We fit out quay cranes with platforms where twistlocks are put into and taken out of containers' bottom corners. Men do this by hand today, under a hanging load, and we want a robot for it: a six-axis arm on a floor plate, with a gripper that also turns the lock.

1. Load and reach: 60 kg at the tool face, tool included, with its centre of mass up to 250 mm ahead of that face and 100 mm off its axis. Reach is 2.05 m from the waist's axis to the wrist.
2. The tool face follows ISO 9409-1-100-6-M8, so that we can fit heavier tools later.
3. Locks weigh up to 9 kg. Their collars are 57 to 62 mm wide and their lower cones up to 110 mm across. Turn the cone a quarter turn against 10 N m, and fit or draw the lock in an ISO 1161 corner (slot 124 by 63.5 mm).
4. Corners never hang in quite the same place. The robot finds them and places the lock within 0.5 mm.
5. If the lock meets the corner's edge, the tool yields by at least 5 mm and pushes with no more than 1,200 N by then.
6. The lock rack may stand behind the arm, on either side: half a turn each way, fully loaded, within 2 s.
7. With power off the arm holds any pose. With the drives off, each axis can be freed by hand from the base. If the air fails, the lock stays held.
8. The platform has four M20 anchors on a 760 mm square. The floor plate stays within 1.1 m square, and everything together under 1,000 kg.
9. Our cabinet, which stands apart, supplies 400 V, 24 V and air at 6 bar.
10. It stands outdoors in rain, salt and grit. Lubricant is changed with the arm standing.
11. We need 40 a year. This is a middle-priced machine: cost counts, but a stopped crane costs more.

# The design

**Sixty kilos at arm's length**

The floor plate must stay within 1.1 m square, yet the arm works over a circle 4.1 m across. A gantry would need rails about 4 m apart, under the container, so it is out. A jointed arm fits the footprint. I set the shoulder 175 mm ahead of the waist, the lower arm at 900 mm, and the wrist 960 mm out and 175 mm up from the elbow. Stretched out, that is 175 + 900 + √(960² + 175²) = 2,051 mm.

The shoulder's worst case is the stretched arm held level. The bend axis is 135 mm behind the tool face, so the load sits 1.876 + 0.385 = 2.26 m from the shoulder and asks 1,330 N m. I estimate the links at 90, 58 and 38 kg, at 0.45, 0.97 and 1.7 m. They add 1,580 N m, so the total is about 2,900.

A counterweight 0.5 m behind the shoulder would have to weigh 2,900 / (9.81 × 0.5) = 590 kg, which breaks the mass limit. So the drive carries the load alone. A 22 N m motor through a 171 to 1 cycloidal reducer gives 22 × 171 × 0.8 = 3,000 N m. At 175°/s the motor turns at 4,990 rpm of its 5,000, so a higher ratio would cost speed. The brake holds 32 × 171 = 5,470 N m.

The elbow asks about 1,150 N m and has 12 × 145 × 0.8 = 1,390. Bend and roll see 60 × 9.81 × √(0.385² + 0.1²) = 234 N m, plus a little for the hand, against 280 and 290. The turn sees 59 against 120.

Base, turning frame, lower arm and forearm tube are ductile iron, about 2.4 times as stiff as aluminium for the same section. With the load at rest the forearm tube is stressed below 15 MPa at its bearing, so stiffness decides there. The elbow housing, gear case, fork and tilt housing are cast aluminium, because each kilo out there loads the shoulder.

At forty a year I sand-cast all these. Weldments would need no patterns, but frame and elbow housing hold oil behind curved walls, and every seam would be a possible leak. Casting asks for about 2° of draft, cored rooms and mostly 4 mm of stock on machined faces. The wrist and rear covers are sintered PA12, since a mould won't pay at this number.

**Half a turn each way, with the cables inside**

The waist motor stands beside the axis, not on it, so that the middle stays open. A 24-tooth pinion drives a 96-tooth wheel on a hollow 33 to 1 reducer, 132 to 1 in all. A pipe with a 50 mm bore passes through and keeps seven cables out of the oil.

Cable loops outside the waist would be easier to fit, but they sweep the platform and can be caught. I accept that for the one conduit that feeds the gripper, and not for the motors' cables. To keep people clear of conduit and arm, each way onto the platform must have a gate that cuts the drives. Inside, these take the turn as twist. Their bow and upturn in the base have middle radii of about 116 mm, and the shortest free length is about 0.52 m, so 180.8° gives 348° a metre. The cable bears 360. That margin is thin, and it fixes the cable type. Whether the twist spreads evenly round the bends is to be tested before release.

A fixed stop would end the travel short of half a turn, because lug and stop both have width. So the stop is a pin that the frame's lug pushes 27 mm along a slot. The waist passes 180° either way and stops at 180.8°. Stretched and loaded, I estimate 640 kg m² about the waist. At 3.05 rad/s that is 3 kJ, far more than a pin can absorb, so the pin bends in a crash and is renewed. A safety-rated speed check therefore cuts the drives and drops the waist's brake in time. The brake gives 32 × 132 = 4,220 N m, or 6.6 rad/s²; I count on 5, and on 0.1 s before it bites. The check trips at 3.4 rad/s anywhere, a tenth above working speed, and from there the arm needs 3.4 × 0.1 + 3.4² / (2 × 5) = 1.5 rad. So from 86° ahead of each stop the speed that it allows falls with the way left. The brake's bite and its heat, up to 3.7 kJ a stop, are to be tested before release.

**Two motors in the wrist**

Bend and turn could be driven by nested shafts from behind the elbow. That keeps 5 kg of motors out of the wrist, but needs bevel gears that someone shims forty times a year. I put the motors in the wrist. The bend uses a 15 mm toothed belt and a 119 to 1 reducer in one cheek, with a support bearing in the other. The turn motor drives its 79 to 1 reducer in line.

Two bearings on one axis can fight each other. Both fork seats are therefore finished in one holding, and the trunnion has 0.4 mm of play in its recess, so its bearing centres it before the screws are tightened. The wrist's four cables lie in a loose three-turn coil inside the forearm tube and take the roll. The bare arm's ±400° is still to be tested on them.

**Catching a lock of 57 to 62 mm**

The arm's last axis can't turn the cone, because it turns the whole tool. The cone needs its own drive: a 12 N m gear motor at 15 rpm under a slotted socket, which does a quarter turn in a second.

Two linked jaws would centre every collar, but the link would have to pass round the cone and run in the grit. I make one jaw the datum instead. The right jaw closes at 6 bar onto its cylinder's end. The left presses the collar against it at 4 bar: π/4 × (63² − 16²) × 0.4 = 1,170 N, of which I count on 840 after friction. The right jaw has 1,270 N, so it stays on its stop. The price is that a 57 mm collar sits 1.5 mm off the tool's axis and a 62 mm one 1 mm. The socket clears each flank of the cone by about 1.9 mm, so one of the drawn size still turns, with 0.4 mm left at the worst. Forged cones can vary by more, so the socket's flanks must be set by the thickest of the buyer's locks, still to be measured.

At a friction of 0.15, two faces hold 2 × 840 × 0.15 = 250 N against a lock's 88 N. The jaws also lie between the lock's flange and its cone, 5 mm from each. Once the cone is turned it reaches under them, and the lock can't slip out either way; until then friction alone keeps it from rising.

The head floats 8 mm on four springs of 3.5 mm wire, with a mean diameter of 26.5 mm and four active coils. Each has about 20.5 N/mm and is fitted 7 mm short. At 5 mm of travel they push with 4 × 20.5 × 12 = 980 N. The 16 mm pins run in bushes 105 mm apart, because short guides would jam under a side force. A switch stops the arm after 3 mm. A camera looks past the held lock at the corner.

The gripper's three large plates are laser-cut 6061, finished on the mill where something must fit.

**Putting it together, and keeping it going**

The waist is built with the frame hanging, since both rings of reducer screws go in from below. Then comes the shoulder drive, and after it lower arm, elbow, forearm and wrist, each built aside. The wrist's cables are laid into the forearm tube before the wrist closes it. The rest of the harness is drawn in afterwards, and the gripper and its conduit go on last. Each oil chamber has plugs to fill and drain it; the waist drains through a hose to the foot of the base. Six recessed buttons at the connector box release the brakes one by one.

**Against the list**

- Reach: met, 2,051 mm. Load: met on paper for the drives' torque at every axis but the shoulder. That has only 3% in hand when stretched, on guessed masses, so it isn't shown: the links must be weighed with their cables, and lightened if they are over. The tilting moments on the reducers' main bearings are still to be checked against their ratings.
- Tool face: met, with six M8 threads on a 100 mm circle, a 63 mm recess and an 8 mm locating pin.
- Locks: met for width, weight and torque. The jaws close to 54 mm and open to 154, and the cone drive gives 12 N m. A 110 mm cone has 124 mm of room between the tie bars. Fitting and drawing them in a corner is to be tested.
- Placing within 0.5 mm and finding the corner: to be tested. The controller must know each lock's collar width, because of the datum jaw.
- Yielding: met by the sum, 8 mm of travel and 980 N at 5 mm; friction in the bushes is to be tested.
- Half a turn: 4,900 N m on 640 kg m² gives about 1.4 s, and slowing early enough for the speed check makes it 1.85 s, to be tested. So is the gripper's conduit, whose loop behind the base must follow the waist to both ends.
- Holding with power off: met at every axis. The brakes hold 5,470 N m at the shoulder against 2,900, 2,320 at the elbow against 1,150, about 540 at roll and bend against some 240, and 237 at the turn against 59; the waist lifts nothing. Hand release: met, but it needs the 24 V supply, and a freed arm sinks. So the brake board must free each brake but the waist's in short pulses only, and the arm comes down in steps. That circuit isn't in the model yet, and the pulses' length is to be tested.
- Air failure: missed. Check valves trap the air; how long it holds is to be tested. It leaks away in the end, so each jaw also needs a rod clamp that springs shut when the air fails. Its place and its air feed are to be worked out: between guide block and yoke there are only 32 mm when the left jaw closes without a lock.
- Floor: met without the gates. The plate is 950 mm square on the given anchors, and I estimate 885 kg. That leaves 115 kg for the gates. These are missed so far: their number, width and weight follow from the ways onto the platform, which the brief doesn't give, and are to be worked out with the buyer.
- Supplies: met for voltages and air. The motors also need six servo drives in the cabinet, and the speed check a safety controller. They aren't part of this design, and the buyer must still say whether the cabinet can take them.
- Lubricant: met for the oil of waist, shoulder and elbow and for the roll's grease. Missed for bend and turn, whose greased reducers have no ports and must come out of the wrist. Each needs a grease inlet and outlet within reach from outside, to be worked out with the reducers' maker. Weather: to be tested, once the servo motors, the connector box's sockets and the gripper's gear motor, valves, cylinder switches and pressure switch have a sealing class, which their orders lack so far.
- Cost: not costed; quotes for forty a year are to be had before release.

One limit comes from the black conduit that feeds the gripper outside the arm. It can't follow roll and turn to the bare arm's ±400°, so with this tool the controller keeps both within 90° each way. The gripper and floor plate also take a few degrees off the ends of shoulder and bend.

The model that follows still lacks the gates, the rod clamps, the brake board's pulse circuit and the grease ports. All four hold up its release: three guard people, and the ports touch the wrist's castings.

design.py (build123d, millimetres) builds the pieces and their assembly, and ends with product, the parts list, where each made piece names the folder of its shop programs. Its other words: bodies: what moves as one, the first standing still; joins: how the copies of a body hold; joints: a tree, each at 0 in the pose drawn; stops: copies that meet at the end of a range; couples: gears, screws, belts and cables; followers: pushed along until they touch; springs: their two ends; cables: drawn only; order: each copy with the way it comes from, and how far; show: about six seconds of the product at work; stands: false if it is held, hung or bolted down; mounted: what a wall, door or bench holds; pushed: stays until it is moved on; part_of: the larger machine; yearly: how many are made in a year; spec: the ratings, loads, sizes and flows of such a product; turn: leaves its place by turning; drives: what moves each axis; tools: tool points with their payload. Part 1 of 5:

FILE: design.py
"""Container twistlock handling robot: a six-axis arm (60 kg, 2.05 m) on a floor plate, with a lock-turning gripper."""

import math
from bisect import bisect
from collections import namedtuple
from functools import cache
from itertools import accumulate

from build123d import *


# ---------------------------------------------------------------- axes
# Each link is drawn about its own axis: x forward, y to the robot's left, z up, with the lower arm upright and the forearm level.
SHOULDER_OUT, SHOULDER_UP, LOWER_ARM, ELBOW_UP, FOREARM, HAND = 175, 495, 900, 175, 960, 135
POSE = {"waist": -28, "shoulder": 8, "elbow": -2, "roll": 0, "bend": -96, "turn": 28}
LIMITS = {"waist": (-180, 180), "shoulder": (-90, 150), "elbow": (-180, 75), "roll": (-400, 400), "bend": (-125, 120), "turn": (-400, 400)}
OVERRUN = 1  # degrees past its limits at which shoulder, elbow or bend meets its buffer

# ---------------------------------------------------------------- standards
PITCH = {3: 0.5, 4: 0.7, 5: 0.8, 6: 1, 8: 1.25, 10: 1.5, 12: 1.75, 16: 2, 20: 2.5, 9.73: 0.907, 13.16: 1.337}
CLEAR = {3: 3.4, 4: 4.5, 5: 5.5, 6: 6.6, 8: 9, 10: 11, 12: 13.5, 16: 17.5, 20: 22}
CAP_HEAD = {3: (5.5, 2.5), 4: (7, 3), 5: (8.5, 4), 6: (10, 5), 8: (13, 6), 10: (16, 8), 12: (18, 10), 16: (24, 14)}  # ISO 4762: head, key
WASHER = 1.6  # ISO 7089, M6
OIL_PORT = 13.16  # G1/4
STOCK = 4  # left on castings for machining
PILOT = 4  # depth of the recess that centres a reducer's output
LEAD = 0.8  # lead-in chamfer
PLAY = 0.04  # comes off a spigot or a sliding shaft
PILOT_PLAY = 0.1  # comes off the large pilots of a reducer
TIGHT = 0.04  # interference of a large gear
OVERSIZE = 0.3  # of a rubber cap or grommet in its hole
SNUG = 0.02  # interference of a pinion or a small bearing
TUBE_BEARING, BEND_BEARING = (100, 125, 13), (50, 65, 7)  # 61820 and 61810
K5, H7 = 0.012, 0.02  # a thin section bearing's shaft and housing are so much over size: its inner ring is tight, and its outer ring slides
DOWELS = {4: 10, 5: 12, 6: 16, 8: 20, 10: 24}  # ISO 2338: diameter, length


def ring(circle, count, start=0):
    """Evenly spaced spots on a circle of that diameter."""
    turns = [math.radians(start + 360 * k / count) for k in range(count)]
    return [(circle / 2 * math.cos(t), circle / 2 * math.sin(t)) for t in turns]


def corners(wide, high, x=0, y=0):
    return [(x + u * wide / 2, y + v * high / 2) for u, v in ((1, 1), (-1, 1), (-1, -1), (1, -1))]


# Work planes, named by the way that they face.
def top(z, x=0, y=0):
    return Plane((x, y, z), (1, 0, 0), (0, 0, 1))


def under(z, x=0, y=0):
    return Plane((x, y, z), (1, 0, 0), (0, 0, -1))


def right(y, x=0, z=0):
    return Plane((x, y, z), (1, 0, 0), (0, -1, 0))


def left(y, x=0, z=0):
    return Plane((x, y, z), (1, 0, 0), (0, 1, 0))


def front(x, y=0, z=0):
    return Plane((x, y, z), (0, 1, 0), (1, 0, 0))


def back(x, y=0, z=0):
    return Plane((x, y, z), (0, -1, 0), (-1, 0, 0))


# ---------------------------------------------------------------- drives
# A reducer's output face is its z = 0, and its case flange runs from z0 to z1. Bolt rings are (circle, count, thread).
Reducer = namedtuple("Reducer", "flange body length z0 z1 case_bolts output output_bolts bore race dowel ratio torque kg")
REDUCERS = {
    "Waist": Reducer(345, 290, 100, 52, 77, (318, 16, 12), 250, (180, 12, 16), 92, 22, 10, 33, 1960, 42),
    "Shoulder": Reducer(295, 250, 110, 22, 50, (273, 16, 12), 215, (160, 12, 16), 47, 20, 10, 171, 3130, 42),
    "Elbow": Reducer(222, 184, 84, 20, 42, (204, 16, 10), 156, (112, 12, 12), 42, 15, 8, 145, 1600, 17),
    "Roll": Reducer(188, 156, 66, 20, 38, (172, 8, 8), 132, (76, 8, 8), 52, 12, 6, 43, 290, 8.6),
    "Bend": Reducer(146, 120, 42, 30, 42, (133, 8, 6), 100, (62, 8, 8), 22, 8, 5, 119, 280, 3.5),
    "Turn": Reducer(106, 84, 46, 22, 42, (95, 8, 5), 68, (44, 8, 6), 22, 7, 4, 79, 122, 2),
}
# A motor's flange face is its z = 0, and its shaft points to -z. The two sockets stand proud of its +x side, at z = socket.
Motor = namedtuple("Motor", "side length spigot circle screw flange shaft reach seat socket plug proud kw torque rpm brake kg kt amps")  # kt: N m an ampere; amps: the peak of motor and drive
MOTORS = {
    "Main": Motor(150, 255, 110, 175, 10, 16, 22, 58, 24, 220, 22, 18, 4.5, 22, 5000, 32, 21, 1.2, 48),
    "Elbow": Motor(130, 200, 110, 150, 8, 14, 22, 58, 24, 170, 20, 16, 2.5, 12, 5000, 16, 12, 1.2, 26),
    "Forearm": Motor(64, 160, 50, 70, 5, 9, 14, 30, 17, 66, 10, 8, 0.9, 2.7, 6000, 4, 2.7, 1, 7),  # roll and bend
    "Wrist": Motor(64, 130, 50, 70, 5, 9, 14, 30, 17, 63, 10, 0, 0.7, 2.2, 6000, 3, 2.2, 1, 5),  # turn: flush glands with flying leads
}
KEYS = {14: (5, 2), 22: (6, 2.5), 45: (8, 3), 80: (12, 3)}  # shaft: its key's width, and height above it
Gear = namedtuple("Gear", "module teeth width bore tight")
WAIST_GEAR, WAIST_PINION = Gear(2, 96, 20, 80, TIGHT), Gear(2, 24, 24, 22, SNUG)
ROLL_GEAR, ROLL_PINION = Gear(1.5, 67, 15, 45, TIGHT), Gear(1.5, 21, 17, 14, SNUG)
BACKLASH = 0.1
WAIST_CENTRES = WAIST_GEAR.module * (WAIST_GEAR.teeth + WAIST_PINION.teeth) / 2
ROLL_CENTRES = ROLL_GEAR.module * (ROLL_GEAR.teeth + ROLL_PINION.teeth) / 2
BELT_PITCH, BELT_TEETH, BELT_WIDTH = 5, 108, 15  # HTD 5M: it may pull 270 N, and the bend's peak torque asks 220
PULLEYS, PULLEY_HUB = {"Motor pulley": 30, "Reducer pulley": 34}, 5
PULLEY_LENGTH = PULLEY_HUB + BELT_WIDTH + 3
PULLEY_MIDDLE = (PULLEY_HUB + PULLEY_LENGTH) / 2
BELT_CENTRES = BELT_PITCH * (BELT_TEETH - sum(PULLEYS.values()) / 2) / 2
R1, R2, R3, R4, R5, R6 = REDUCERS.values()
IN_OIL = R1, R2, R3  # the three smaller reducers and the roll's spur gears run in grease
CORD, GROOVE_DEEP, GROOVE_WIDE, GROOVE_AT = 2.5, 2, 3.3, 5  # O-rings on the pilots of the reducers in oil
DRAIN_OUT = 63  # the waist's oil leaves through the reducer's output, so far to the left of its axis
LINER_FLANGE, LINER_D, LINER_BORE, LINER_LENGTH = 58, 35, 30, 102  # keeps the wrist's cables off the roll reducer's fast input shaft
LINER_SEAL = 2 * PILOT + GROOVE_AT


def bolts(circle_count_thread):
    circle, count, _ = circle_count_thread
    return ring(circle, count, 180 / count)


def dowel_spot(circle_count_thread, angle=0):
    """Between two screws of a bolt ring."""
    return ring(circle_count_thread[0], 1, angle)


# ---------------------------------------------------------------- floor plate and base
PLATE_SIDE, PLATE_CORNER, PLATE_THICK, PLATE_AHEAD = 950, 85, 45, 45
RISER_D, RISER_BORE, RISER_THICK, RISER_SUNK = 520, 300, 28, 3  # it stands on a milled spot of the floor plate; riser and seat are milled on both faces
SEAT_D, SEAT_THICK = 640, 35
FOOT = PLATE_THICK - RISER_SUNK + RISER_THICK + SEAT_THICK
WEEP, WEEP_AT = (140, 10, 3), (-258, 0)  # a groove in the seat lets water out of the base
SEAT_BOLTS = ring(380, 8, 22.5)
ANCHORS = corners(760, 760)
JACKS = corners(400, 820)
STUD_LENGTH = 120
SLEEVES = [(-180, 222), (-180, -222)]
FOOT_BOLTS = [(-125, 232), (-125, -232), (254, 20), (254, -20), *SLEEVES]
FOOT_THICK, BASE_DECK, DECK_THICK = 35, 100, 25
BOX_BACK, BOX_WIDE, BOX_HIGH, BOX_DEEP = -325, 270, 178, 100
EARTH_SEAT = back(BOX_BACK + BOX_DEEP, 30, 145)
BOX_FACE = back(BOX_BACK, z=90)
BOX_SCREWS = [*corners(232, 130), (0, 75), (0, -75)]
BOX_PLATE, BOX_MOUTH = (254, 168, 12), (208, 128, 16)
# The seven cables of the harness: diameter, how far outside its middle line, and how far ahead of the axis in the pipe, which is under that line in the base
Lane = namedtuple("Lane", "d out ahead")
LANES = [Lane(10, 5, 12), Lane(11, 15, 5), Lane(11, -7, 11), Lane(12, 9, -7), Lane(12, -5, -7), Lane(6, -16, -3), Lane(6, -17, 5)]
# From their clamp in the connector box they sweep through the tunnel in one wide bow, and turn up into the pipe.
# They are free up to the pipe's cap and take the waist's turn as twist, so these bends are laid to 7.5 diameters or more.
BOW_X, BOW_Y, BOW_Z, BOW_R = -160, -35, 36, 116  # centre and radius of the middle line
UPTURN_R = math.sqrt(BOW_X**2 + BOW_Y**2 - BOW_R**2)  # it begins where the bow points at the axis
UPTURN_HEADING = math.degrees(math.atan2(-BOW_Y, -BOW_X) - math.atan2(BOW_R, UPTURN_R))
PIPE_SPOTS = [tuple((Rot(0, 0, UPTURN_HEADING) * Pos(lane.ahead, lane.out)).position)[:2] for lane in LANES]
TUNNEL_FACE, TUNNEL, TUNNEL_LENGTH, TUNNEL_EDGE = back(BOX_BACK + 60, 42, 46), (136, 62, 12), 95, 6  # its mouth in the bell is rounded
# Before the clamp each loops across the box, so that the plate comes off and swings open with its plugs in: x of the first corner, then the others
SERVICE_LOOPS = [(-257, (-270, -115, 136)), (-269, (-282, -115, 136)), (-240, (-240, 15, 76), (-240, 22, 156), (-240, -115, 156)), (-274, (-285, -98, 121)),
                 (-260, (-265, -8, 121), (-271, -100, 121)), (-251, (-251, 14, 92), (-251, 14, 137), (-251, -92, 137)), (-251, (-251, 23, 76), (-251, 23, 146), (-251, -100, 146))]
RELIEF_SEAT, RELIEF_SCREWS = back(BOX_BACK + BOX_DEEP, -56, BOW_Z), [(15, 24), (-15, 24)]  # the clamp stands out from the box's front wall
RELIEF, RELIEF_FOOT = (12, 34, 74), (44, 50, 8)  # across, high, and out from the wall
# A hose leads the waist's oil from under the deck to a plug at the foot of the base
DECK_DRAIN, WALL_DRAIN, DRAIN_WALL, DRAIN_FITTING = under(BASE_DECK - DECK_THICK, y=DRAIN_OUT), left(249.5, z=14), 35, 20
EXTRA_STOPS, BASE_RIM, SEAL_WASHER = ring(360, 4, 45), top(132), (16, 8.4, 2)  # threads for stops that narrow the waist's range; sealed screws shut them
# Two holes through ribs of the wall drain the well round the waist reducer; they end as gutters in its floor
WELL_DRAINS, WELL_DRAIN = [Plane(Rot(0, 0, angle) * front(226, z=BASE_DECK + PILOT).location) for angle in (105, -105)], (12, 84)
# The frame's lug pushes the stop pin along its slot, so that the waist passes 180 degrees each way before it is stopped
STOP_SEAT, STOP_GUIDE, STOP_SCREWS, STOP_HEADS, STOP_TRAVEL = top(150, x=202), (34, 128, 32), [(0, 50), (0, -50)], 19, 27
STOP_D, STOP_FOOT, STOP_SLEEVE = 18, (26, 8), (26, 33, 47)  # the sleeve cushions the blow; after a crash at speed the pin is bent, and is renewed
STOP_PIN = [(STOP_FOOT[0] / 2 - 0.5, 0), (STOP_FOOT[0] / 2, 0.5), (STOP_FOOT[0] / 2, STOP_FOOT[1]), (STOP_D / 2, STOP_FOOT[1]), (STOP_D / 2, 47), (STOP_D / 2 - 1, 48)], [(0, 0), (0, 48)]
BELL = [(0, -STOCK), (248, -STOCK), (246, 22, 6), (236, 30, 6), (222, 114, 24), (196, 132, 20), (156, 132, 5), (153, 108, 4), (0, 108)]
BELL_CORE = [(0, -40), (213, -40), (216, -STOCK), (216, 20, 100), (205, 104, 14), (188, 116, 8), (171, 116, 6), (166, 71, 12), (46, 71, 4), (41, 94), (41, 108), (39, 135), (0, 135)]
DECK_FLARE, DECK_FLARE_AT = [(0, 60), (58, 60), (58, 71), (46, 71, 8), (24, 93), (0, 93)], top(0, x=-14)  # opens the deck's hole toward the harness, clear of the drain
PIPE_D, PIPE_LENGTH, SEAL_LAND = 60, 168, 18  # the last so many mm of cable pipe and roll liner are hardened and plunge-ground for their seals
# Turned pieces have an outer and an inner profile of (radius, height).
PIPE = ([(50 - PLAY, 0), (50 - PLAY, 4), (R1.bore / 2 - PLAY, 4), (R1.bore / 2 - PLAY, 13), (R1.bore / 2 - 1, 16), (PIPE_D / 2 + 0.2, 16),
         (PIPE_D / 2 + 0.2, PIPE_LENGTH - SEAL_LAND - 2), (PIPE_D / 2, PIPE_LENGTH - SEAL_LAND), (PIPE_D / 2, PIPE_LENGTH - 3), (PIPE_D / 2 - 1, PIPE_LENGTH)],
        [(40, 0), (31, 6), (27, 16), (25, 40), (25, PIPE_LENGTH - 1), (26, PIPE_LENGTH)])  # keeps the harness out of the oil; its mouth is flared for the upturn
SLEEVE = [(10.5, 0), (11 - PLAY / 2, 1), (11 - PLAY / 2, 18.5), (10.5, 19.5)], [(8.5, 0), (8.5, 19.5)]
POWER_SOCKET, SIGNAL_SOCKET, TOOL_SOCKET, BATTERY_AT, BRAKE_LEAD = (-80, 0), (-32, -40), (78, -40), (23, -42), (-38, 28)
RESOLVER_BOARD, RESOLVER_BOARD_AT = (120, 66), (36, 24)
RESOLVER_PLUGS = {"link": (-42, 20), "battery": (-27, 20), "waist": (-9, 22), "shoulder": (12, 22), "arm": (34, 22)}
BRAKE_BOARD, BRAKE_BOARD_AT, BRAKE_PLUG = (110, 36), (28, 28), (-44, 0)
BUTTONS = [(-28 + 14 * k, 6) for k in range(6)]
GUARD, GUARD_SCREWS = (140, 48, 36), [(-9, 30), (-9, -30)]
BATTERY_SCREWS = [(-30, 0), (30, 0)]
POWER_SCREWS, ROUND_SCREWS = corners(32, 130), corners(29, 29)
POWER_CUT_OUT = (35, 112)  # with its screws: a heavy-duty bulkhead housing of size 24B
AIR_INLET = (-44, -8)
STANDOFF, BOARD_THICK, PANEL_THICK, LEAD_HOLE = 10, 1.6, 4, 12
GASKET, GASKET_FITTED, THIN_GASKET, THIN_GASKET_FITTED = 6, 4, 2, 1.4  # closed-cell foam
KEY_WELL, KEY_FLOOR = (85, 15, 4, 7, 6), 21.3

# ---------------------------------------------------------------- turning frame
# Rows of a lofted body: where along it, two limits across, two limits along the mould's pull, how square, and the parting.
UPRIGHT = Plane((0, 0, 0), (0, 0, 1), (0, 1, 0))  # rows are z, x0, x1, y0, y1
LEVEL = Plane.XZ  # rows are x, z0, z1, -y1, -y0
FRAME_FOOT = BASE_DECK + R1.z1
WAIST_MOTOR = top(272, x=-WAIST_CENTRES)
WAIST_SEAL = under(250)
SHOULDER_FACE, DRUM_LIP = -90, -81
SHOULDER_MOTOR = left(60, SHOULDER_OUT, SHOULDER_UP)
SHOULDER_SEAT = right(SHOULDER_FACE + R2.z1, SHOULDER_OUT, SHOULDER_UP)
SHOULDER_PLUGS = [(104, 0), (0, -104)]  # the oil stands to the first, on the axis, and is filled by the second
WAIST_PLUGS, WAIST_PLUG_FACE = [(-15, 100), (-15, -100)], top(279)
WAIST_LEVEL = left(177, z=228)  # the oil stands to this plug, at the gears
COLUMN_DRAIN = Plane(front(219.5, z=258).location * Rot(15, 0, 0))  # rises to the floor of the hollow column, the lowest place of the shoulder's oil
PIPE_CAP, PIPE_CAP_Z, CAP_SCREWS = (72, 18), 265, [(-32, 38), (-32, -38)]  # its ears lie on the seat of the waist motor
POT = [(0, 164), (174, 174), (174, 205, 6), (161, 218, 10), (158, 258, 14), (0, 268)]
POT_CORE = [(0, 128), (141, 136), (141, 246, 10), (34, 246), (34, 300), (0, 308)]
PINION_CORE = [(0, -64), (32, -64, 4), (32, -12), (51, -12, 3), (51, 3), (98, 3, 3), (98, 22), (0, 42)]
SADDLE = [(-222, 216, 279, -88, 88, 5, 0), (-180, 212, 279, -100, 100, 5, 0), (-100, 210, 280, -132, 132, 5, 0), (0, 210, 281, -150, 150, 5, 0),
          (90, 210, 284, -140, 140, 5, 0), (150, 212, 287, -104, 104, 5, 0), (218, 226, 290, -72, 72, 5, 0)]
COLUMN = [(250, 42, 172, -70, 72, 3.5, 0), (300, 48, 184, -65, 65, 3.5, 0), (350, 46, 245, -62, 58, 4, 0), (410, 32, 298, -60, 52, 4.5, 0), (480, 20, 328, -60, 50, 5, 0)]
DRUM = [(0, -85), (167, -85, 4), (171, 0), (168, 56, 24), (122, 64, 30), (0, 64)]
DRUM_CORE = [(0, -125), (150, -125), (153, -85), (153, -44, 4), (121, -44), (121, -4), (150, -2, 6), (150, 36, 14), (51, 33), (51, 64), (49, 100), (0, 100)]

# ---------------------------------------------------------------- lower arm
ARM_PARTING, ARM_WALL = -132, 10
BEAM = [(60, -112, 112, -192, -92, 4), (130, -120, 120, -210, -90, 4), (290, -100, 100, -216, -91, 4), (480, -85, 85, -219, -104, 4),
        (660, -80, 80, -220, -110, 4), (790, -86, 86, -216, -112, 4), (860, -90, 90, -204, -114, 4)]
ELBOW_FACE = -110
Hub = namedtuple("Hub", "z reducer face seat lid_face mouth lid room")
LOWER_HUB = Hub(0, R2, SHOULDER_FACE, -114, -210, 192, 228, [(96, -190, 4), (110, -190, 8), (140, -157, 14), (142, ARM_PARTING), (140, -100, 8), (120, -100, 6), (108, -118, 8)])
UPPER_HUB = Hub(LOWER_ARM, R3, ELBOW_FACE, -130, -220, 140, 176, [(70, -202, 4), (110, -202, 14), (113, -120, 8), (94, -120, 6), (80, -134, 8)])
LOWER_BOSS = [(0, -100), (52, -100, 4), (56, -81), (149, -81, 4), (152, ARM_PARTING), (149, -160, 22), (121, -192, 20), (118, -214, 3), (0, -214)]
UPPER_BOSS = [(0, -119), (36, -119, 4), (39, -101), (121, -101, 4), (123, ARM_PARTING), (119, -224, 28), (0, -224)]
HUB_VENTS = ring(44, 4)  # on the dry side of the end caps; they also hold the casting on the mill
DAMPER_SIDE, DAMPER_THICK, DAMPER_OUT, DAMPER_UP = 54, 16, 104, 315  # a fender on the front of the arm
DAMPER_SEAT = Plane(front(DAMPER_OUT, ARM_PARTING, DAMPER_UP).location * Rot(0, -2, 0) * Pos(-30, 0))  # on the draft
CLAMP_SEATS = [right(-222, -10, 160), right(-226, 10, 770)]
CLAMP_SCREWS = [(-27, 0), (27, 0)]
CONDUIT, CONDUIT_ROOT, CLAMP_RISE, CLAMP_EARS, CLAMP_SIZE = 28, 26, 42, 10, (68, 26)  # the conduit is corrugated; drawn smooth
TALL_RISE = 117  # the upper clamp leads the conduit outside the trunks' loop at the elbow
TALL_STUD, TALL_STUD_OUT = 150, 10  # it is held by two M5 studs, which stand so far above its cap
CARD, CARD_REACH, CARD_RISE, CARD_ANGLE, BRACKET_THICK = (256, 176, 1.5), 100, 104, 53, 5

# ---------------------------------------------------------------- elbow housing and forearm
HOUSE_BACK, HOUSE_FRONT, HOUSE_WALL = -135, 225, 12
HOUSE = [(HOUSE_BACK - 8, 66, 314, -126, 96, 3.5, 0), (-40, 64, 311, -134, 99, 3.5, 0), (60, 62, 312, -152, 99, 3.7, 0), (150, 64, 319, -170, 99, 4, 0),
         (HOUSE_FRONT + 8, 68, 324, -178, 99, 4, 0)]
ELBOW_LIP = -101
ELBOW_DRUM = [(0, -105), (126, -105, 3), (130, 0), (127, 62, 30), (102, 84, 12), (0, 84)]
ELBOW_CORE = [(0, -140), (113, -140), (116, -105), (116, -72, 4), (88, -72), (88, -38), (112, -35, 6), (110, 44, 24), (92, 58, 10), (51, 58), (51, 84), (49, 115), (0, 115)]
ELBOW_SEAT, ELBOW_MOTOR = right(ELBOW_FACE + R3.z1), left(80)
ELBOW_PLUGS = ring(162, 4)[:3]  # to fill, to see the level and to drain
LOAD_BOSSES = [top(317, x=20), top(325, x=160)]  # tapped pads for equipment
HARNESS_ENTRY, ELBOW_EXIT, GROMMET_HOLE = right(-96, 168, 222), left(137, 0, 190), 44
TRUNKS, ELBOW_LEADS = [(10, 12, -7), (11, 0, 0), (11, -12, 7)], [(10, 7, -7), (6, -7, 7)]  # diameter and place of each cable in its clamp or grommet
TRUNK_CLAMP, TRUNK_SCREWS = (70, 8, 10), ring(58, 4, 45)  # flange, its thickness and spigot: holds the three trunks where they pass a wall
BLOCK_SEAT, BLOCK_SCREWS = back(HOUSE_BACK + 10, 22, 195), corners(136, 26)  # where the harness divides
CASE_THICK, CASE_SEATS = 62, 24
CASE_SCREWS = [(-66, 112), (36, 130), (128, 112), (158, 20), (128, -72), (-75, -73)]  # about the roll axis
CASE_DOWELS = [(-80, 55), (152, -22)]
GREASE_PORTS = [back(-100, 20, 22), right(-106.5, z=22)]  # in and out, for the roll's gears and reducer
CASE = [(-STOCK, -107, 149, -178, 100, 4, 0), (34, -105, 145, -173, 99, 3.7, 0), (CASE_THICK + STOCK, -100, 122, -142, 97, 2.6, 0)]
CASE_POCKETS = [(-34, 102, 19), (5, 106, 17), (80, 98, 19), (122, 62, 23), (118, 10, 21), (120, -38, 22), (80, -72, 19)]
HOOD_SCREWS = [(-88, 102), (60, 102), (66, -68), (-92, -70)]
HOOD = [(-295, 105, 338, -90, 62, 3.5, 0), (-240, 82, 336, -110, 80, 3.5, 0), (-190, 71, 324, -121, 91, 3.5, 0), (HOUSE_BACK, 66, 314, -126, 96, 3.5, 0)]
HOOD_FACE, HOOD_WALL, HOOD_BOSS = back(HOUSE_BACK, z=ELBOW_UP), 4, 38
ROLL_MOTOR = under(0, x=ROLL_CENTRES)
ROLL_MOTOR_ANGLE = 30  # above the level, on the left
ROLL_FACE = HOUSE_FRONT + CASE_THICK + R4.z1
NOSE_SEATS, NOSE_BEARING, NOSE_SEAL = 22, 73, 92.5
NOSE = ([(95, 0), (96, 1), (96, 26), (74, 88), (72, 103), (70, 105)],
        [(R4.body / 2 + LEAD, 0), (R4.body / 2, LEAD), (R4.body / 2, 14), (69, 14), (69, 24), (66, 27), (66, 70), (63.3, 70), ((TUBE_BEARING[1] + H7) / 2, 70.8), ((TUBE_BEARING[1] + H7) / 2, 86.5),
         (58, 86.5), (58, NOSE_SEAL), (65, NOSE_SEAL), (65, 104), (65.6, 105)])
LINER = ([(LINER_FLANGE / 2 - PLAY, 0), (LINER_FLANGE / 2 - PLAY, PILOT), (R4.bore / 2 - PLAY, PILOT), (R4.bore / 2 - PLAY, 13), (R4.bore / 2 - 1, 16), (LINER_D / 2 + 0.2, 16),
          (LINER_D / 2 + 0.2, LINER_LENGTH - SEAL_LAND - 2), (LINER_D / 2, LINER_LENGTH - SEAL_LAND), (LINER_D / 2, LINER_LENGTH - 3), (LINER_D / 2 - 0.8, LINER_LENGTH)],
         [(19, 0), (LINER_BORE / 2, 8), (LINER_BORE / 2, LINER_LENGTH - 2), (LINER_BORE / 2 + 0.8, LINER_LENGTH)])
WRIST_BACK = -285
TUBE_LENGTH = FOREARM + WRIST_BACK - ROLL_FACE
TUBE_BOLTS, TUBE_SEATS, TUBE_RELIEF = (128, 8, 8), TUBE_LENGTH - 16, 112
TUBE_SHOULDER = NOSE_BEARING + TUBE_BEARING[2] - R4.z0  # the bearing's inner ring is pressed up to it
TUBE_LAND, WEAR_SLEEVE = 105, (0.3, 19, 0.08)  # the seal runs on a stainless sleeve of this wall, length and interference
TUBE_JOURNAL = [(LINER_FLANGE / 2 - LEAD, -PILOT), ((LINER_FLANGE - PLAY) / 2, LEAD - PILOT), ((LINER_FLANGE - PLAY) / 2, 0), (48.5, 0), (49.7, 4), (49.7, TUBE_SHOULDER - 15),
                ((TUBE_BEARING[0] + K5) / 2, TUBE_SHOULDER - 13.5), ((TUBE_BEARING[0] + K5) / 2, TUBE_SHOULDER), (TUBE_LAND / 2 - 0.5, TUBE_SHOULDER), (TUBE_LAND / 2, TUBE_SHOULDER + 2), (TUBE_LAND / 2, 88), (60, 88)]
TUBE_SPACER = [(53, 0), (53, TUBE_SHOULDER - 13.2)], [(50.1, 0), (50.1, TUBE_SHOULDER - 13.2)]  # keeps the inner ring on its seat
TUBE_SKIN = [(63, 88), (63, 112, 30), (57, 140, 80), (50, 270, 200), (51, TUBE_SEATS - 6.5, 4), (74, TUBE_SEATS - 2.5)]
TUBE_END = [(74, TUBE_LENGTH), (50 - PLAY / 2, TUBE_LENGTH), (50 - PLAY / 2, TUBE_LENGTH + 3.2), (49.2, TUBE_LENGTH + 4)]
TUBE_BORE = [(19, -4), (19, 26, 4), (38, 44, 10), (40, 92), (46, 125, 20), (40, 270), (40, TUBE_LENGTH + 4)]
# In the tube the wrist's four cables lie in a loose coil, which opens and closes as the forearm rolls
ROLL_COIL, ROLL_COIL_AT, ROLL_COIL_LEAD = (30, 60, 3), 30, 55  # radius, pitch and turns; where in the tube they leave the axis, and how far they lead in and out

# ---------------------------------------------------------------- wrist
CHEEK_R, ROOT_R, FORK_GAP, FORK_DEPTH = 100, 70, 112, 136
RIGHT_CHEEK, LEFT_CHEEK = right(-80), left(69.5)
BELT_COVER, CABLE_COVER, CABLE_COVER_INSET, COVER_WALL, COVER_RIM, COVER_BOSS, COVER_SEATS = 42, 35, 3, 3, 5, 20, 9
COVER_SCREWS = [(88, 0), (-15, 87), (-15, -87), (-BELT_CENTRES - 58, 0)]
COLLARS = {5: 10, 6: 12}  # round a cover's screws: they bear on the casting when the gasket is squeezed by 30%
COUPLING_SPOT, COUPLING, COUPLING_AXIS, COUPLING_SCREWS = (-122, -30), (50, 34, 28), 20, [(0, 23), (0, -23)]  # where the turn motor's leads plug in
# From the trunnion they lie one over the other in a flat coil, which winds up like a clock spring as the hand bends
TURN_LEADS, LEAD_COIL = [(6, 6, 95), (5, -6, 88)], (54, 70, 10)  # diameter, place in the trunnion and y of each; first and last radius, and eighths of a turn
MOTOR_PLATE_THICK, MOTOR_PLATE_SCREWS = 6, [(0, 54), (0, -54)]
TOOLING_HOLES, TOOLING_WELL = [(-152, 54), (-152, -54)], (16, 120)  # fitted bolts locate the fork while both seats of the bend are bored in line
TILT_R, TILT_HALF, TILT_FACE = 83, 54, 66
BEND_FACE = PILOT - TILT_HALF
# The reducer alone places the hand. The trunnion has play in its recess, so that its bearing centres it before its screws are tightened.
TRUNNION_PILOT, TRUNNION_PLAY, TRUNNION_BORE, TRUNNION_LENGTH = 49, 0.4, 26, 22
TRUNNION = ([((TRUNNION_PILOT - TRUNNION_PLAY) / 2 - 0.6, 0), ((TRUNNION_PILOT - TRUNNION_PLAY) / 2, 0.6), ((TRUNNION_PILOT - TRUNNION_PLAY) / 2, 10),
             ((BEND_BEARING[0] + K5) / 2, 11.5), ((BEND_BEARING[0] + K5) / 2, 18.5), (27, 18.5), (27, TRUNNION_LENGTH)],
            [(TRUNNION_BORE / 2 + 1, 0), (TRUNNION_BORE / 2, 1), (TRUNNION_BORE / 2, TRUNNION_LENGTH - 1), (TRUNNION_BORE / 2 + 1, TRUNNION_LENGTH)])
BEND_SPACER = [(27.5, 0), (27.5, 8.3)], [(25.1, 0), (25.1, 8.3)]  # keeps the inner ring on its seat
TRUNNION_BOLTS = (39, 4, 5)
ADAPTER_THICK, ADAPTER_SPIGOT, TILT_BORE = 9, 3, 84
ADAPTER_FLOOR = ADAPTER_THICK - PILOT - 1  # the reducer seats on its flange alone, and its carrier turns clear of this floor
ADAPTER = ([(TILT_BORE / 2 - 0.6, -ADAPTER_SPIGOT), ((TILT_BORE - PLAY) / 2, 0.6 - ADAPTER_SPIGOT), ((TILT_BORE - PLAY) / 2, 0), (52.5, 0), (53, 0.5), (53, ADAPTER_THICK - 0.5), (52.5, ADAPTER_THICK)],
           [(25.5, -ADAPTER_SPIGOT), (25, 0.5 - ADAPTER_SPIGOT), (25, ADAPTER_FLOOR), (42, ADAPTER_FLOOR), (42, ADAPTER_THICK - 0.6), (42.6, ADAPTER_THICK)])
FLANGE_D, FLANGE_THICK, FLANGE_FLOOR = 125 - PLAY, 22, 10  # 125 h8; the pilot is free for 6 mm above the screw heads
FLANGE_BOLTS, FLANGE_DOWEL, FLANGE_PILOT = ring(100, 6), ring(100, 1, 30), 63  # ISO 9409-1-100-6-M8
FLANGE = ([(FLANGE_D / 2 - 2, 0), (FLANGE_D / 2, 2), (FLANGE_D / 2, FLANGE_THICK - 1), (FLANGE_D / 2 - 1, FLANGE_THICK)],
          [(34.6, 0), (34, 0.6), (34, PILOT), (12, PILOT), (12, FLANGE_FLOOR), (FLANGE_PILOT / 2, FLANGE_FLOOR), (FLANGE_PILOT / 2, FLANGE_THICK - 0.6), (32.1, FLANGE_THICK)])

# ---------------------------------------------------------------- end stops and zero marks
BUFFER, SMALL_BUFFER, BUFFER_FLOOR = (40, 20), (20, 10), 6  # diameter and height; the steel base under a large one's screw
STRIKES = {"shoulder": (119, 207), "elbow": (86, -160)}  # pads on both flanks of the lower arm: how far out, and how far up from that axis
STRIKE_SIDE, BUFFER_Y, LUG_TIP, LUGS = 52, -153, -177, {"shoulder": 44, "elbow": 32}  # LUGS: how thick behind the buffer
LUG_LEAN = 1.3  # taken up by the draft of lug and pad


def stop_angles(axis):
    return [(side, end + side * OVERRUN) for side, end in zip((-1, 1), LIMITS[axis])]


def stop_lug(axis, side, swing):
    """The tip of a cast lug and the seat of its buffer, which the lower arm's front (side 1) or rear pad meets when the arm has swung so far about that axis."""
    (out, along), deep = STRIKES[axis], LUGS[axis]
    middle = Rot(0, swing, 0) * Pos(side * (out + BUFFER[1] + deep / 2 + LUG_LEAN), LUG_TIP, along)
    seat = (back if side > 0 else front)(-side * deep / 2).location * Rot(0, 2 * side, 0) * Pos(side * (LUG_TIP - BUFFER_Y), 0)  # on the draft
    return Plane(middle * right(0).location), Plane(middle * seat)


FRAME_LUG, FRAME_BUFFER = (Plane(Pos(SHOULDER_OUT, 0, SHOULDER_UP) * plane.location) for plane in stop_lug("shoulder", *stop_angles("shoulder")[1]))
STOP_POST_SEAT, STOP_POST_LENGTH = top(268, -16, BUFFER_Y), 84.7  # carries the shoulder's rear buffer
STOP_POST = [(19, 0), (20, 1), (20, STOP_POST_LENGTH - 1), (19, STOP_POST_LENGTH)], [(0, 0), (0, STOP_POST_LENGTH)]
ELBOW_LUGS, ELBOW_BUFFERS = zip(*(stop_lug("elbow", side, -angle) for side, angle in stop_angles("elbow")))
# The turn reducer's case meets two buffers on a block at the bottom of the fork
BEND_BUFFERS = [Plane(Rot(0, angle, 0) * (top if side > 0 else under)(-side * (R6.flange / 2 + SMALL_BUFFER[1]), x=85).location) for side, angle in stop_angles("bend")]
BEND_STOP_SEAT, BEND_STOP_SCREWS, BEND_STOP_HIGH, BEND_STOP_THICK = front(3 - FORK_DEPTH, z=-4), [(0, 12), (0, -12)], 30, 20
# Each axis has two reamed holes, one on either link, which lie in one plane with the axis at its zero. They are the marks
# for setting the turn counters by eye, and take the two pins of a calibration gauge
ZERO_MARKS = {"Base": [left(226, z=92)], "Frame": [left(177, z=196), front(SHOULDER_OUT + 168, -68, SHOULDER_UP)],
              "Lower arm": [front(150, -93), back(-122, -114, LOWER_ARM)], "Elbow housing": [back(-127, -88)], "Nose": [left(96, z=12)], "Forearm tube": [left(63, z=98)],
              "Wrist fork": [top(100.5, y=63)], "Tilt housing": [top(81.5, y=48)], "Turn adapter": [left(53, z=ADAPTER_THICK / 2)], "Tool flange": [back(-FLANGE_D / 2, z=10)]}

# ---------------------------------------------------------------- gripper: z from the flange, the jaws close along x
BOTTOM_PLATE, DECK, MIDDLE_PLATE = (250, 124, 10), (250, 100, 10), (356, 112, 12)
CLAMP_ASIDE = -15
POST_LENGTH, POSTS, POST_SUNK, SPRING_SEAT = 89, corners(218, 50), 7, 4
DECK_Z = BOTTOM_PLATE[2] + POST_LENGTH - POST_SUNK
SPRING_Z, SPRING_FITTED, SPRING_FREE, SPRING_D, SPRING_WIRE, FLOAT = DECK_Z + DECK[2] + SPRING_SEAT, 36, 43, 30, 3.5, 8
MIDDLE_Z = SPRING_Z + SPRING_FITTED
TOWER_Z = MIDDLE_Z + MIDDLE_PLATE[2]
# Each pin runs in a long sleeve of the middle plate, with a bush at either end, so that a side force on the lock's tip doesn't jam the head.
SLEEVE_Z, SLEEVE_LENGTH, SLEEVE_D, SLEEVE_SEAT, SLEEVE_BORE, FLOAT_BUSH = SPRING_Z + FLOAT + 1, 117, 25, 22, 18, 12
SLEEVE_TOP, SLEEVE_STEP = SLEEVE_Z + SLEEVE_LENGTH, TOWER_Z - SLEEVE_Z
FLOAT_SLEEVE = ([(SLEEVE_SEAT / 2 - 0.6, 0), (SLEEVE_SEAT / 2 - 0.1, 0.5), (SLEEVE_SEAT / 2 - 0.1, MIDDLE_Z - SLEEVE_Z - 1), ((SLEEVE_SEAT + TIGHT) / 2, MIDDLE_Z - SLEEVE_Z),
                 ((SLEEVE_SEAT + TIGHT) / 2, SLEEVE_STEP), (SLEEVE_D / 2, SLEEVE_STEP), (SLEEVE_D / 2, SLEEVE_LENGTH - 0.6), (SLEEVE_D / 2 - 0.6, SLEEVE_LENGTH)],
                [(SLEEVE_BORE / 2 + 0.4, 0), (SLEEVE_BORE / 2, 0.4), (SLEEVE_BORE / 2, SLEEVE_LENGTH - 0.4), (SLEEVE_BORE / 2 + 0.4, SLEEVE_LENGTH)])
FLOAT_SWITCH, FLOAT_SWITCH_AT = (12, 50), (-48, 28)  # sees the middle plate when the head has given 3 mm, and the arm stops
FLOAT_D, FLOAT_LENGTH, FLOAT_CAP = 16, SLEEVE_TOP - DECK_Z - DECK[2], 4  # a screw draws each pin down onto its flange, which is also the spring's seat
FLOAT_PIN = ([(SPRING_D / 2 - 0.5, 0), (SPRING_D / 2, 0.5), (SPRING_D / 2, SPRING_SEAT), (FLOAT_D / 2 + 0.6, SPRING_SEAT),
              ((FLOAT_D - PLAY) / 2, SPRING_SEAT + 0.6), ((FLOAT_D - PLAY) / 2, FLOAT_LENGTH - 0.6), (7.6, FLOAT_LENGTH)],
             [(0, 0), (0, FLOAT_LENGTH)])
SHIELD, SHIELD_SCREWS = (96, MIDDLE_Z - FLOAT - BOTTOM_PLATE[2], 6), [(-38, 0), (38, 0)]
TOWER_IN, TOWER_OUT, TOWER_TOP, TOWER_HALF, TRUSS_BAR = 85, 175, 330, 51, 12
TRUSS_FEET = [TOWER_IN + TRUSS_BAR / 2, TOWER_OUT - TRUSS_BAR / 2]
TRUSS_Y = TOWER_HALF - TRUSS_BAR / 2
TRUSS_SCREWS = [spot for x in TRUSS_FEET for spot in corners(2 * x, 2 * TRUSS_Y)]
TIE, TIE_Z, TIE_SCREWS, CONE_ROOM = (268, 20, 12), TOWER_TOP - 8, [(91, 0), (126, 0)], 124  # the ties take the jaws' force from tower to tower
GUIDE_X, GUIDE, GUIDE_SCREWS = 132, (60, 2 * TOWER_HALF, 36), corners(36, 2 * TRUSS_Y)
ROD_Z, RODS, ROD_LENGTH = TOWER_TOP + GUIDE[2] / 2, [(-26, 0), (26, 0)], 152
COLLAR, JAW, STROKE = 60, (18, 84, 30), 50  # the twistlock's collar, for the 63.5 slot of ISO 1161
# The right jaw is the datum: it closes first, with 1270 N, and its piston stops on the cylinder's end with the collar on the tool's axis.
# The left jaw presses the collar against it with 840 N, through the regulator, and has stroke to spare for narrower collars.
JAW_OVERRUNS, JAW_FORCES = {"right jaw": 0, "left jaw": 6}, {"right jaw": 1270, "left jaw": 840}
JAW_OPENS = {jaw: STROKE - spare for jaw, spare in JAW_OVERRUNS.items()}  # each piston ends on its own cushion, with the jaw 4 mm or more from its guide block
YOKE_X, YOKE_THICK = COLLAR / 2 + JAW[0] + ROD_LENGTH, 15
CYLINDER_BORE, CYLINDER_CAP, CYLINDER_PLATE_HIGH = 63, 16, 76
CYLINDER_Z, CYLINDER_SIDE, CYLINDER_LENGTH, CYLINDER_SCREWS, CYLINDER_PORTS = 291, 75.5, 99, corners(56.5, 56.5), (8.2, 90.8)  # ISO 21287, bore 63
CYLINDER_X, PORT_Z = TOWER_OUT - TRUSS_BAR - CYLINDER_LENGTH, CYLINDER_Z - CYLINDER_SIDE / 2
CROSS_SCREWS = [(0, -12), (0, 12)]
SPACER_LENGTHS = {jaw: YOKE_X - (CYLINDER_X + CYLINDER_LENGTH + 8 + spare) for jaw, spare in JAW_OVERRUNS.items()}
VALVE_X, VALVE, VALVE_SCREWS = 80, (40, 80, 52), [(0, 30), (0, -30)]
REGULATOR_AT, CONTROLLER_AT = (-66, -38), (-136, 0)
# The camera stands behind the towers and looks past a held lock at the container's corner
CAMERA, LENS, CAMERA_TILT, CAMERA_ARM_X, CAMERA_FEET = (32, 32, 70), (24, 16), 27, 56, (32, 48)
CAMERA_AT = Pos(CAMERA_ARM_X - CAMERA[0] / 2, 135, 320) * Rot(CAMERA_TILT, 0, 0) * Pos(0, 0, -CAMERA[2] - LENS[1])
CAMERA_SIDE, CAMERA_SCREWS = front(CAMERA[0] / 2, z=22), [(0, -9), (0, 9)]
CAMERA_ARM_SCREWS = [(CAMERA_ARM_X + TRUSS_BAR / 2, y) for y in CAMERA_FEET]
BOX_FIXINGS = [(-9, 0), (9, 0)]
DRIVE_SCREWS, STAND_SCREWS, STAND_HIGH, LOWER_PIN_Z = ring(44, 4), ring(79, 4, 45), 86, 18
STAND_SEAT, SHAFT_SEAT = (42 - SNUG) / 2, 20.011 / 2  # N7 and k5 for 6004 bearings
SPINDLE_BEARINGS, SPINDLE_SEAL = (30, 66), (25, 42, 7)  # heights of the bearings in the stand; the seal lies over the upper one
SHAFT_COLLAR = SPINDLE_BEARINGS[1] + 12
STAND = ([(46, 0), (46, 9), (45, 10), (33, 10), (33, 78), (27, STAND_HIGH)],
         [(28, 0), (28, 7), (21.6, 7), (STAND_SEAT, 7.6), (STAND_SEAT, 42), (18, 42), (18, SPINDLE_BEARINGS[1]), (STAND_SEAT, SPINDLE_BEARINGS[1]), (STAND_SEAT, 85.4), (21.6, STAND_HIGH)])
SOCKET_Z = TOWER_Z + STAND_HIGH + 10
# The tip of the lock's lower cone stands on the end of the shaft. That leaves 5 mm between the jaws and the cone below them or the flange above them,
# and 2 mm between the cone and each flank of the socket, which only turns it.
SHAFT_END, LOWER_CONE = 122, ((35, 44, 6), (COLLAR, 108, 14), 52)  # the cone's tip, its root and its height
LOCK_Z = TOWER_Z + SHAFT_END + LOWER_CONE[2]
SLINGER_Z, SLINGER_THICK = 93, 3  # a cap under the socket throws water and grit clear of the seal
SLINGER = [(31.5, -8), (31.5, SLINGER_THICK - 2), (29.5, SLINGER_THICK)], [(29.5, -8), (29, -7.5), (29, 0), (8.5, 0), (8, 0.5), (8, SLINGER_THICK)]
SHAFT = ([(9.4, 8), (9.9, 8.5), (9.9, 28), (SHAFT_SEAT, 29), (SHAFT_SEAT, SHAFT_COLLAR), (SPINDLE_SEAL[0] / 2 - 0.5, SHAFT_COLLAR), (SPINDLE_SEAL[0] / 2, SHAFT_COLLAR + 1.5),
          (SPINDLE_SEAL[0] / 2, SLINGER_Z), (8 - PLAY / 2, SLINGER_Z), (8 - PLAY / 2, SHAFT_END - 0.6), (7.4, SHAFT_END)],
         [(0, 8), (0, SHAFT_END)])
POST = [(7.4, 0), (8, 0.6), (8, POST_LENGTH - 0.6), (7.4, POST_LENGTH)], [(0, 0), (0, POST_LENGTH)]
ROD = [(7.2, 0), (8 - PLAY / 2, 1.5), (8 - PLAY / 2, ROD_LENGTH - 1.5), (7.2, ROD_LENGTH)], [(0, 0), (0, ROD_LENGTH)]
CENTRING_LENGTH = FLANGE_THICK - FLANGE_FLOOR + 4.8
CENTRING_RING = [(31, 0), ((FLANGE_PILOT - PLAY) / 2, 0.6), ((FLANGE_PILOT - PLAY) / 2, CENTRING_LENGTH - 0.6), (31, CENTRING_LENGTH)], [(28, 0), (28, CENTRING_LENGTH)]

SOCKET = [(-38, 0, 4), (38, 0, 4), (38, 70, 2), (30, 70), (17, 16, 11), (-17, 16, 11), (-30, 70), (-38, 70, 2)]
SOCKET_WIDE = 40


# ================================================================ features
# Each machined feature notes itself here, as in a feature tree, and the machine programs are written from these notes.
Feature = namedtuple("Feature", "kind at spots size depth more")
FEATURES = []
LOW = (Align.CENTER, Align.CENTER, Align.MIN)


def outline(points):
    """A flat face through corners (u, v), or (u, v, radius) where the corner is rounded."""
    spots, ends, edges = [Vector(*p[:2]) for p in points], [], []
    for k, (here, point) in enumerate(zip(spots, points)):
        before, after = spots[k - 1] - here, spots[(k + 1) % len(spots)] - here
        a, b, leg = before.normalized(), after.normalized(), 0
        if len(point) > 2:
            half = math.radians(a.get_angle(b)) / 2
            leg = min(point[2] / math.tan(half), 0.49 * before.length, 0.49 * after.length)
            crown = here + (a + b).normalized() * leg * (1 - math.sin(half)) / math.cos(half)
            edges.append(Edge.make_three_point_arc(here + a * leg, crown, here + b * leg))
        ends.append((here + a * leg, here + b * leg))
    edges += [Edge.make_line(ends[k - 1][1], ends[k][0]) for k in range(len(ends))]
    face = Face(Wire(edges))
    return face if face.normal_at().Z > 0 else -face


def spun(profile, at=Plane.XY):
    """A profile of (radius, height), revolved about the plane's normal."""
    return at.location * Solid.revolve(Plane.XZ * outline(profile), 360, Axis.Z)


def revolved(profile, at=Plane.XY, spots=((0, 0),), mode=Mode.ADD):
    solid = spun(profile)
    add([at.location * Pos(u, v) * solid for u, v in spots], mode=mode)


def blended(body, other, radius):
    """Two bodies as one, with a fillet along their seam."""
    both = body.fuse(other).clean()
    return both.fillet(radius, new_edges(body, other, combined=both))


def turned(profiles):
    outer, inner = profiles
    revolved(outer + inner[::-1])


def tube(outside, inside, z0, z1, at=Plane.XY, spots=((0, 0),), mode=Mode.ADD):
    revolved([(inside / 2, z0), (outside / 2, z0), (outside / 2, z1), (inside / 2, z1)], at, spots, mode)


def oblong(wide, high, radius, x=0, y=0):
    return outline([(*p, radius) if radius else p for p in corners(wide, high, x, y)])


def prism(face, z0, z1, at=Plane.XY, mode=Mode.ADD):
    extrude(at.offset(z0) * face, z1 - z0, dir=at.z_dir, mode=mode)


def drafted(wide, high, radius, z0, z1, at=Plane.XY, draft=2, edge=0, mode=Mode.ADD):
    """A block with round corners that narrows from z0 to z1, where its edge may be rounded."""
    lean = abs(z1 - z0) * math.tan(math.radians(draft))
    ends = [at.offset(z0) * oblong(wide, high, radius), at.offset(z1) * oblong(wide - 2 * lean, high - 2 * lean, radius - lean)]
    block = Solid.make_loft([face.outer_wire() for face in ends], ruled=True)
    add(block.fillet(edge, block.faces().sort_by_distance(at.offset(z1).origin)[0].edges()) if edge else block, mode=mode)


def lug(tip, deep, long):
    """A stop lug, which grows by its draft from the tip back into the casting."""
    lean = long * math.tan(math.radians(2))
    drafted(deep + 2 * lean, STRIKE_SIDE + 2 * lean, 5 + lean, -long, 0, tip, edge=3)


def faced(at, d, above=12):
    """Mills a round area flat, down to the plane."""
    FEATURES.append(Feature("face", at, [(0, 0)], d, 0, above))
    tube(d, 0, 0, above, at, mode=Mode.SUBTRACT)


def flat(at, wide, high, above=12, radius=12):
    """Mills an oblong area flat, down to the plane."""
    FEATURES.append(Feature("flat", at, [(0, 0)], (wide, high, radius), 0, above))
    prism(oblong(wide, high, radius), 0, above, at, Mode.SUBTRACT)


def bored(at, d, depth, lead=LEAD):
    """A round seat below the plane, with its lead-in."""
    FEATURES.append(Feature("bore", at, [(0, 0)], d, depth, lead))
    mouth = [(d / 2, -lead), (d / 2 + lead, 0)] if lead else [(d / 2, 0)]
    revolved([(0, -depth), (d / 2, -depth), *mouth, (0, 0)], at, mode=Mode.SUBTRACT)


def drilled(at, spots, d, depth):
    FEATURES.append(Feature("drill", at, spots, d, depth, None))
    tube(d, 0, -depth, 0, at, spots, Mode.SUBTRACT)


def spotfaced(at, spots, d, above):
    """Flat seats on the plane, sunk from above it."""
    FEATURES.append(Feature("spotface", at, spots, d, 0, above))
    tube(d, 0, 0, above, at, spots, Mode.SUBTRACT)


def blind(at, spots, d, depth):
    """A hole that ends in the drill's point."""
    FEATURES.append(Feature("drill", at, spots, d, depth - 1, None))
    revolved([(0, -depth - 0.3 * d), (d / 2, -depth), (d / 2, 0), (0, 0)], at, spots, Mode.SUBTRACT)


def reamed(at, spots, d, depth, through=False):
    FEATURES.append(Feature("ream", at, spots, d, depth, through))
    tip = [(0, -depth)] if through else [(0, -depth - 1 - 0.18 * d), (d / 2 - 0.04, -depth - 1), (d / 2 - 0.04, -depth)]
    revolved([*tip, (d / 2, -depth), (d / 2, -0.4), (d / 2 + 0.4, 0), (0, 0)], at, spots, Mode.SUBTRACT)


def tap_drill(thread):
    return round((thread - PITCH[thread]) * 10 + 0.01) / 10


def tapped(at, spots, thread, depth, through=False):
    """Threads at their major diameter; a blind one is drilled three pitches deeper."""
    FEATURES.append(Feature("tap", at, spots, thread, depth, through))
    core, floor = tap_drill(thread) / 2, -depth - 3 * PITCH[thread]
    tip = [(0, -depth)] if through else [(0, floor - 0.36 * core), (core, floor), (core, -depth)]
    revolved([*tip, (thread / 2, -depth), (thread / 2, 0), (0, 0)], at, spots, Mode.SUBTRACT)


def motor_seat(at, motor, wall):
    """The bore for a motor's spigot, a step for its O-ring, and its four threads."""
    bored(at, motor.spigot + 6, 1.6, lead=0)
    bored(at.offset(-1.6), motor.spigot, wall - 1.6, lead=0.4)
    tapped(at, ring(motor.circle, 4, 45), motor.screw, 1.7 * motor.screw)


def dowelled(at, spots, d, spare=0):
    """Holes for half of a dowel; spare: so much deeper in the piece that slides over it."""
    reamed(at, spots, d, DOWELS[d] / 2 + spare)


def zero_marks(piece):
    for seat in ZERO_MARKS[piece]:
        reamed(seat, [(0, 0)], 4, 5)


def section(x, y0, y1, z0, z1, n, mid, slope):
    """The outline across X at x: n = 2 is an ellipse, 6 nearly square. Both halves lean in from mid by slope, the draft."""
    y, half, edges = (y0 + y1) / 2, (y1 - y0) / 2, []
    for high in (z1 - mid, z0 - mid):
        lean = min(slope * abs(high), 0.6 * half)
        turns = [k * math.pi / 400 for k in range(401)]
        rise = [abs(math.sin(t)) ** (2 / n) if 0 < k < 400 else 0 for k, t in enumerate(turns)]
        fine = [Vector(x, y + (half - lean * r) * math.copysign(abs(math.cos(t)) ** (2 / n), math.cos(t)), mid + high * r) for t, r in zip(turns, rise)]
        run = [0, *accumulate((b - a).length for a, b in zip(fine, fine[1:]))]
        spots = [(bisect(run, s := run[-1] * k / 12) - 1, s) for k in range(1, 12)]
        points = [fine[0], *(fine[i] + (fine[i + 1] - fine[i]) * ((s - run[i]) / (run[i + 1] - run[i])) for i, s in spots), fine[-1]]
        ways = [Vector(0, -lean, way * high).normalized() * (run[-1] / 12) for way in (1, -1)]
        edges.append(Edge.make_spline(points, ways, parameters=list(range(13)), scale=False))
    return Wire(edges)


def domed(row, depth):
    """Rows that close an end over that depth."""
    x, y0, y1, z0, z1, n, mid = row
    y = (y0 + y1) / 2
    return [(x + depth * (1 - math.sqrt(1 - f * f)), y + (y0 - y) * f, y + (y1 - y) * f, mid + (z0 - mid) * f, mid + (z1 - mid) * f, n, mid)
            for f in (0.12, 0.2, 0.3, 0.4, 0.5, 0.6, 0.7, 0.8, 0.87, 0.93, 0.97, 0.99, 1)]


def evened(rows):
    """Rows at even steps, on curves that pass through the given ones and never overshoot them."""
    steps = [math.hypot(b[0] - a[0], max(abs(v - u) for u, v in zip(a[1:5], b[1:5]))) for a, b in zip(rows, rows[1:])]
    rates = [[(v - u) / h for u, v in zip(a, b)] for a, b, h in zip(rows, rows[1:], steps)]
    slopes = [rates[0], *([2 * p * q / (p + q) if p * q > 0 else 0 for p, q in zip(a, b)] for a, b in zip(rates, rates[1:])), rates[-1]]
    out, count = [], min(max(2 * len(rows), 12), 36)
    for i in range(count):
        s, k = i * sum(steps) / (count - 1), 0
        while k < len(steps) - 1 and s > steps[k]:
            s, k = s - steps[k], k + 1
        t, h = s / steps[k], steps[k]
        out.append([(1 + 2 * t) * (1 - t) ** 2 * a + t * (1 - t) ** 2 * h * p + t * t * (3 - 2 * t) * b + t * t * (t - 1) * h * q
                    for a, b, p, q in zip(rows[k], rows[k + 1], slopes[k], slopes[k + 1])])
    return out


def lofted(rows, at, wall=0, start=0, end=0, draft=2):
    """A smooth solid through the rows, or the room inside its wall; start and end are the depths of domed ends."""
    rows = [(r[0], r[1] + wall, r[2] - wall, r[3] + wall, r[4] - wall, r[5], r[6] if len(r) > 6 else (r[3] + r[4]) / 2) for r in rows]
    if start:
        rows = domed((rows[0][0] + wall, *rows[0][1:]), start - wall) + rows[1:]
    if end:
        rows = rows[:-1] + domed((rows[-1][0] - wall, *rows[-1][1:]), wall - end)[::-1]
    return Solid.make_loft([at * section(*r, math.tan(math.radians(draft))) for r in evened(rows)])


# ================================================================ floor plate and base
def make_floor_plate():
    spot = top(PLATE_THICK - RISER_SUNK, x=-PLATE_AHEAD)
    with BuildPart() as plate:
        with BuildSketch() as shape:
            Rectangle(PLATE_SIDE, PLATE_SIDE)
            chamfer(shape.vertices(), PLATE_CORNER)
        extrude(amount=PLATE_THICK)
        faced(spot, RISER_D + 4, RISER_SUNK)
        drilled(top(PLATE_THICK), ANCHORS, CLEAR[20], PLATE_THICK)
        tapped(top(PLATE_THICK), JACKS, 20, PLATE_THICK, through=True)
        tapped(spot, SEAT_BOLTS, 16, PLATE_THICK - RISER_SUNK, through=True)
    return plate.part


def make_riser():
    with BuildPart() as riser:
        tube(RISER_D, RISER_BORE, 0, RISER_THICK)
        drilled(top(RISER_THICK), SEAT_BOLTS, CLEAR[16], RISER_THICK)
    return riser.part


def make_seat():
    face = top(SEAT_THICK)
    with BuildPart() as seat:
        Cylinder(SEAT_D / 2, SEAT_THICK, align=LOW)
        spotfaced(face.offset(-17), SEAT_BOLTS, 26, 17)
        drilled(face.offset(-17), SEAT_BOLTS, CLEAR[16], SEAT_THICK - 17)
        for x, y in SLEEVES:
            bored(top(SEAT_THICK, x, y), 22, 8)
        flat(top(SEAT_THICK - WEEP[2], *WEEP_AT), *WEEP, radius=4.5)
        tapped(face, FOOT_BOLTS, 16, SEAT_THICK, through=True)
    return seat.part


@cache
def base_body():
    with BuildPart() as base:
        revolved(BELL)
        drafted(110, BOX_WIDE, 20, -STOCK, 118, top(0, x=BOX_BACK + 125), edge=8)  # joins the box to the bell
        drafted(170, BOX_WIDE + 10, 20, -STOCK, BOX_HIGH, top(0, x=BOX_BACK + 55), edge=8)  # connector box
        for side in (1, -1):
            drafted(124, 112, 22, -STOCK, FOOT_THICK + STOCK, top(0, -148, side * 200), edge=4)  # rear foot
            rib = [top(z, x, side * 50) * oblong(long, wide, 6) for z, x, long, wide in ((30, 229, 72, 26), (153, 207, 38, 16))]
            loft(rib, ruled=True)
        drafted(90, 136, 20, -STOCK, FOOT_THICK + STOCK, top(0, x=231), edge=4)  # front foot
        drafted(44, 130, 10, 70, STOP_SEAT.origin.Z + STOCK, top(0, x=200))  # seat of the waist stop
        drafted(44, 40, 8, -STOCK, 34, top(0, y=WALL_DRAIN.origin.Y - 19.5), edge=4)  # boss of the drain plug
    return base.part


@cache
def base_core():
    with BuildPart() as core:
        tunnel = Solid.extrude(TUNNEL_FACE * oblong(*TUNNEL), (TUNNEL_LENGTH, 0, 0))
        add(blended(spun(BELL_CORE), tunnel, TUNNEL_EDGE))
        revolved(DECK_FLARE, DECK_FLARE_AT)
        for wall in WELL_DRAINS:
            prism(outline([(-12, -13, 9), (12, -13, 9), (15, 20), (-15, 20)]), -66, 0, wall, Mode.SUBTRACT)
        prism(oblong(*BOX_MOUTH), -30, 14, BOX_FACE)
        prism(oblong(244, 148, 16, y=-1), -BOX_DEEP, -22, BOX_FACE)  # room for the boards
        print_rows = [top(z, x=BOX_BACK - long / 2) * oblong(long, wide, 0) for z, long, wide in ((-STOCK, 60, BOX_WIDE + 12), (BOX_HIGH + 1, 52, BOX_WIDE - 1))]
        loft(print_rows, ruled=True)  # forms the flat rear face
    return core.part
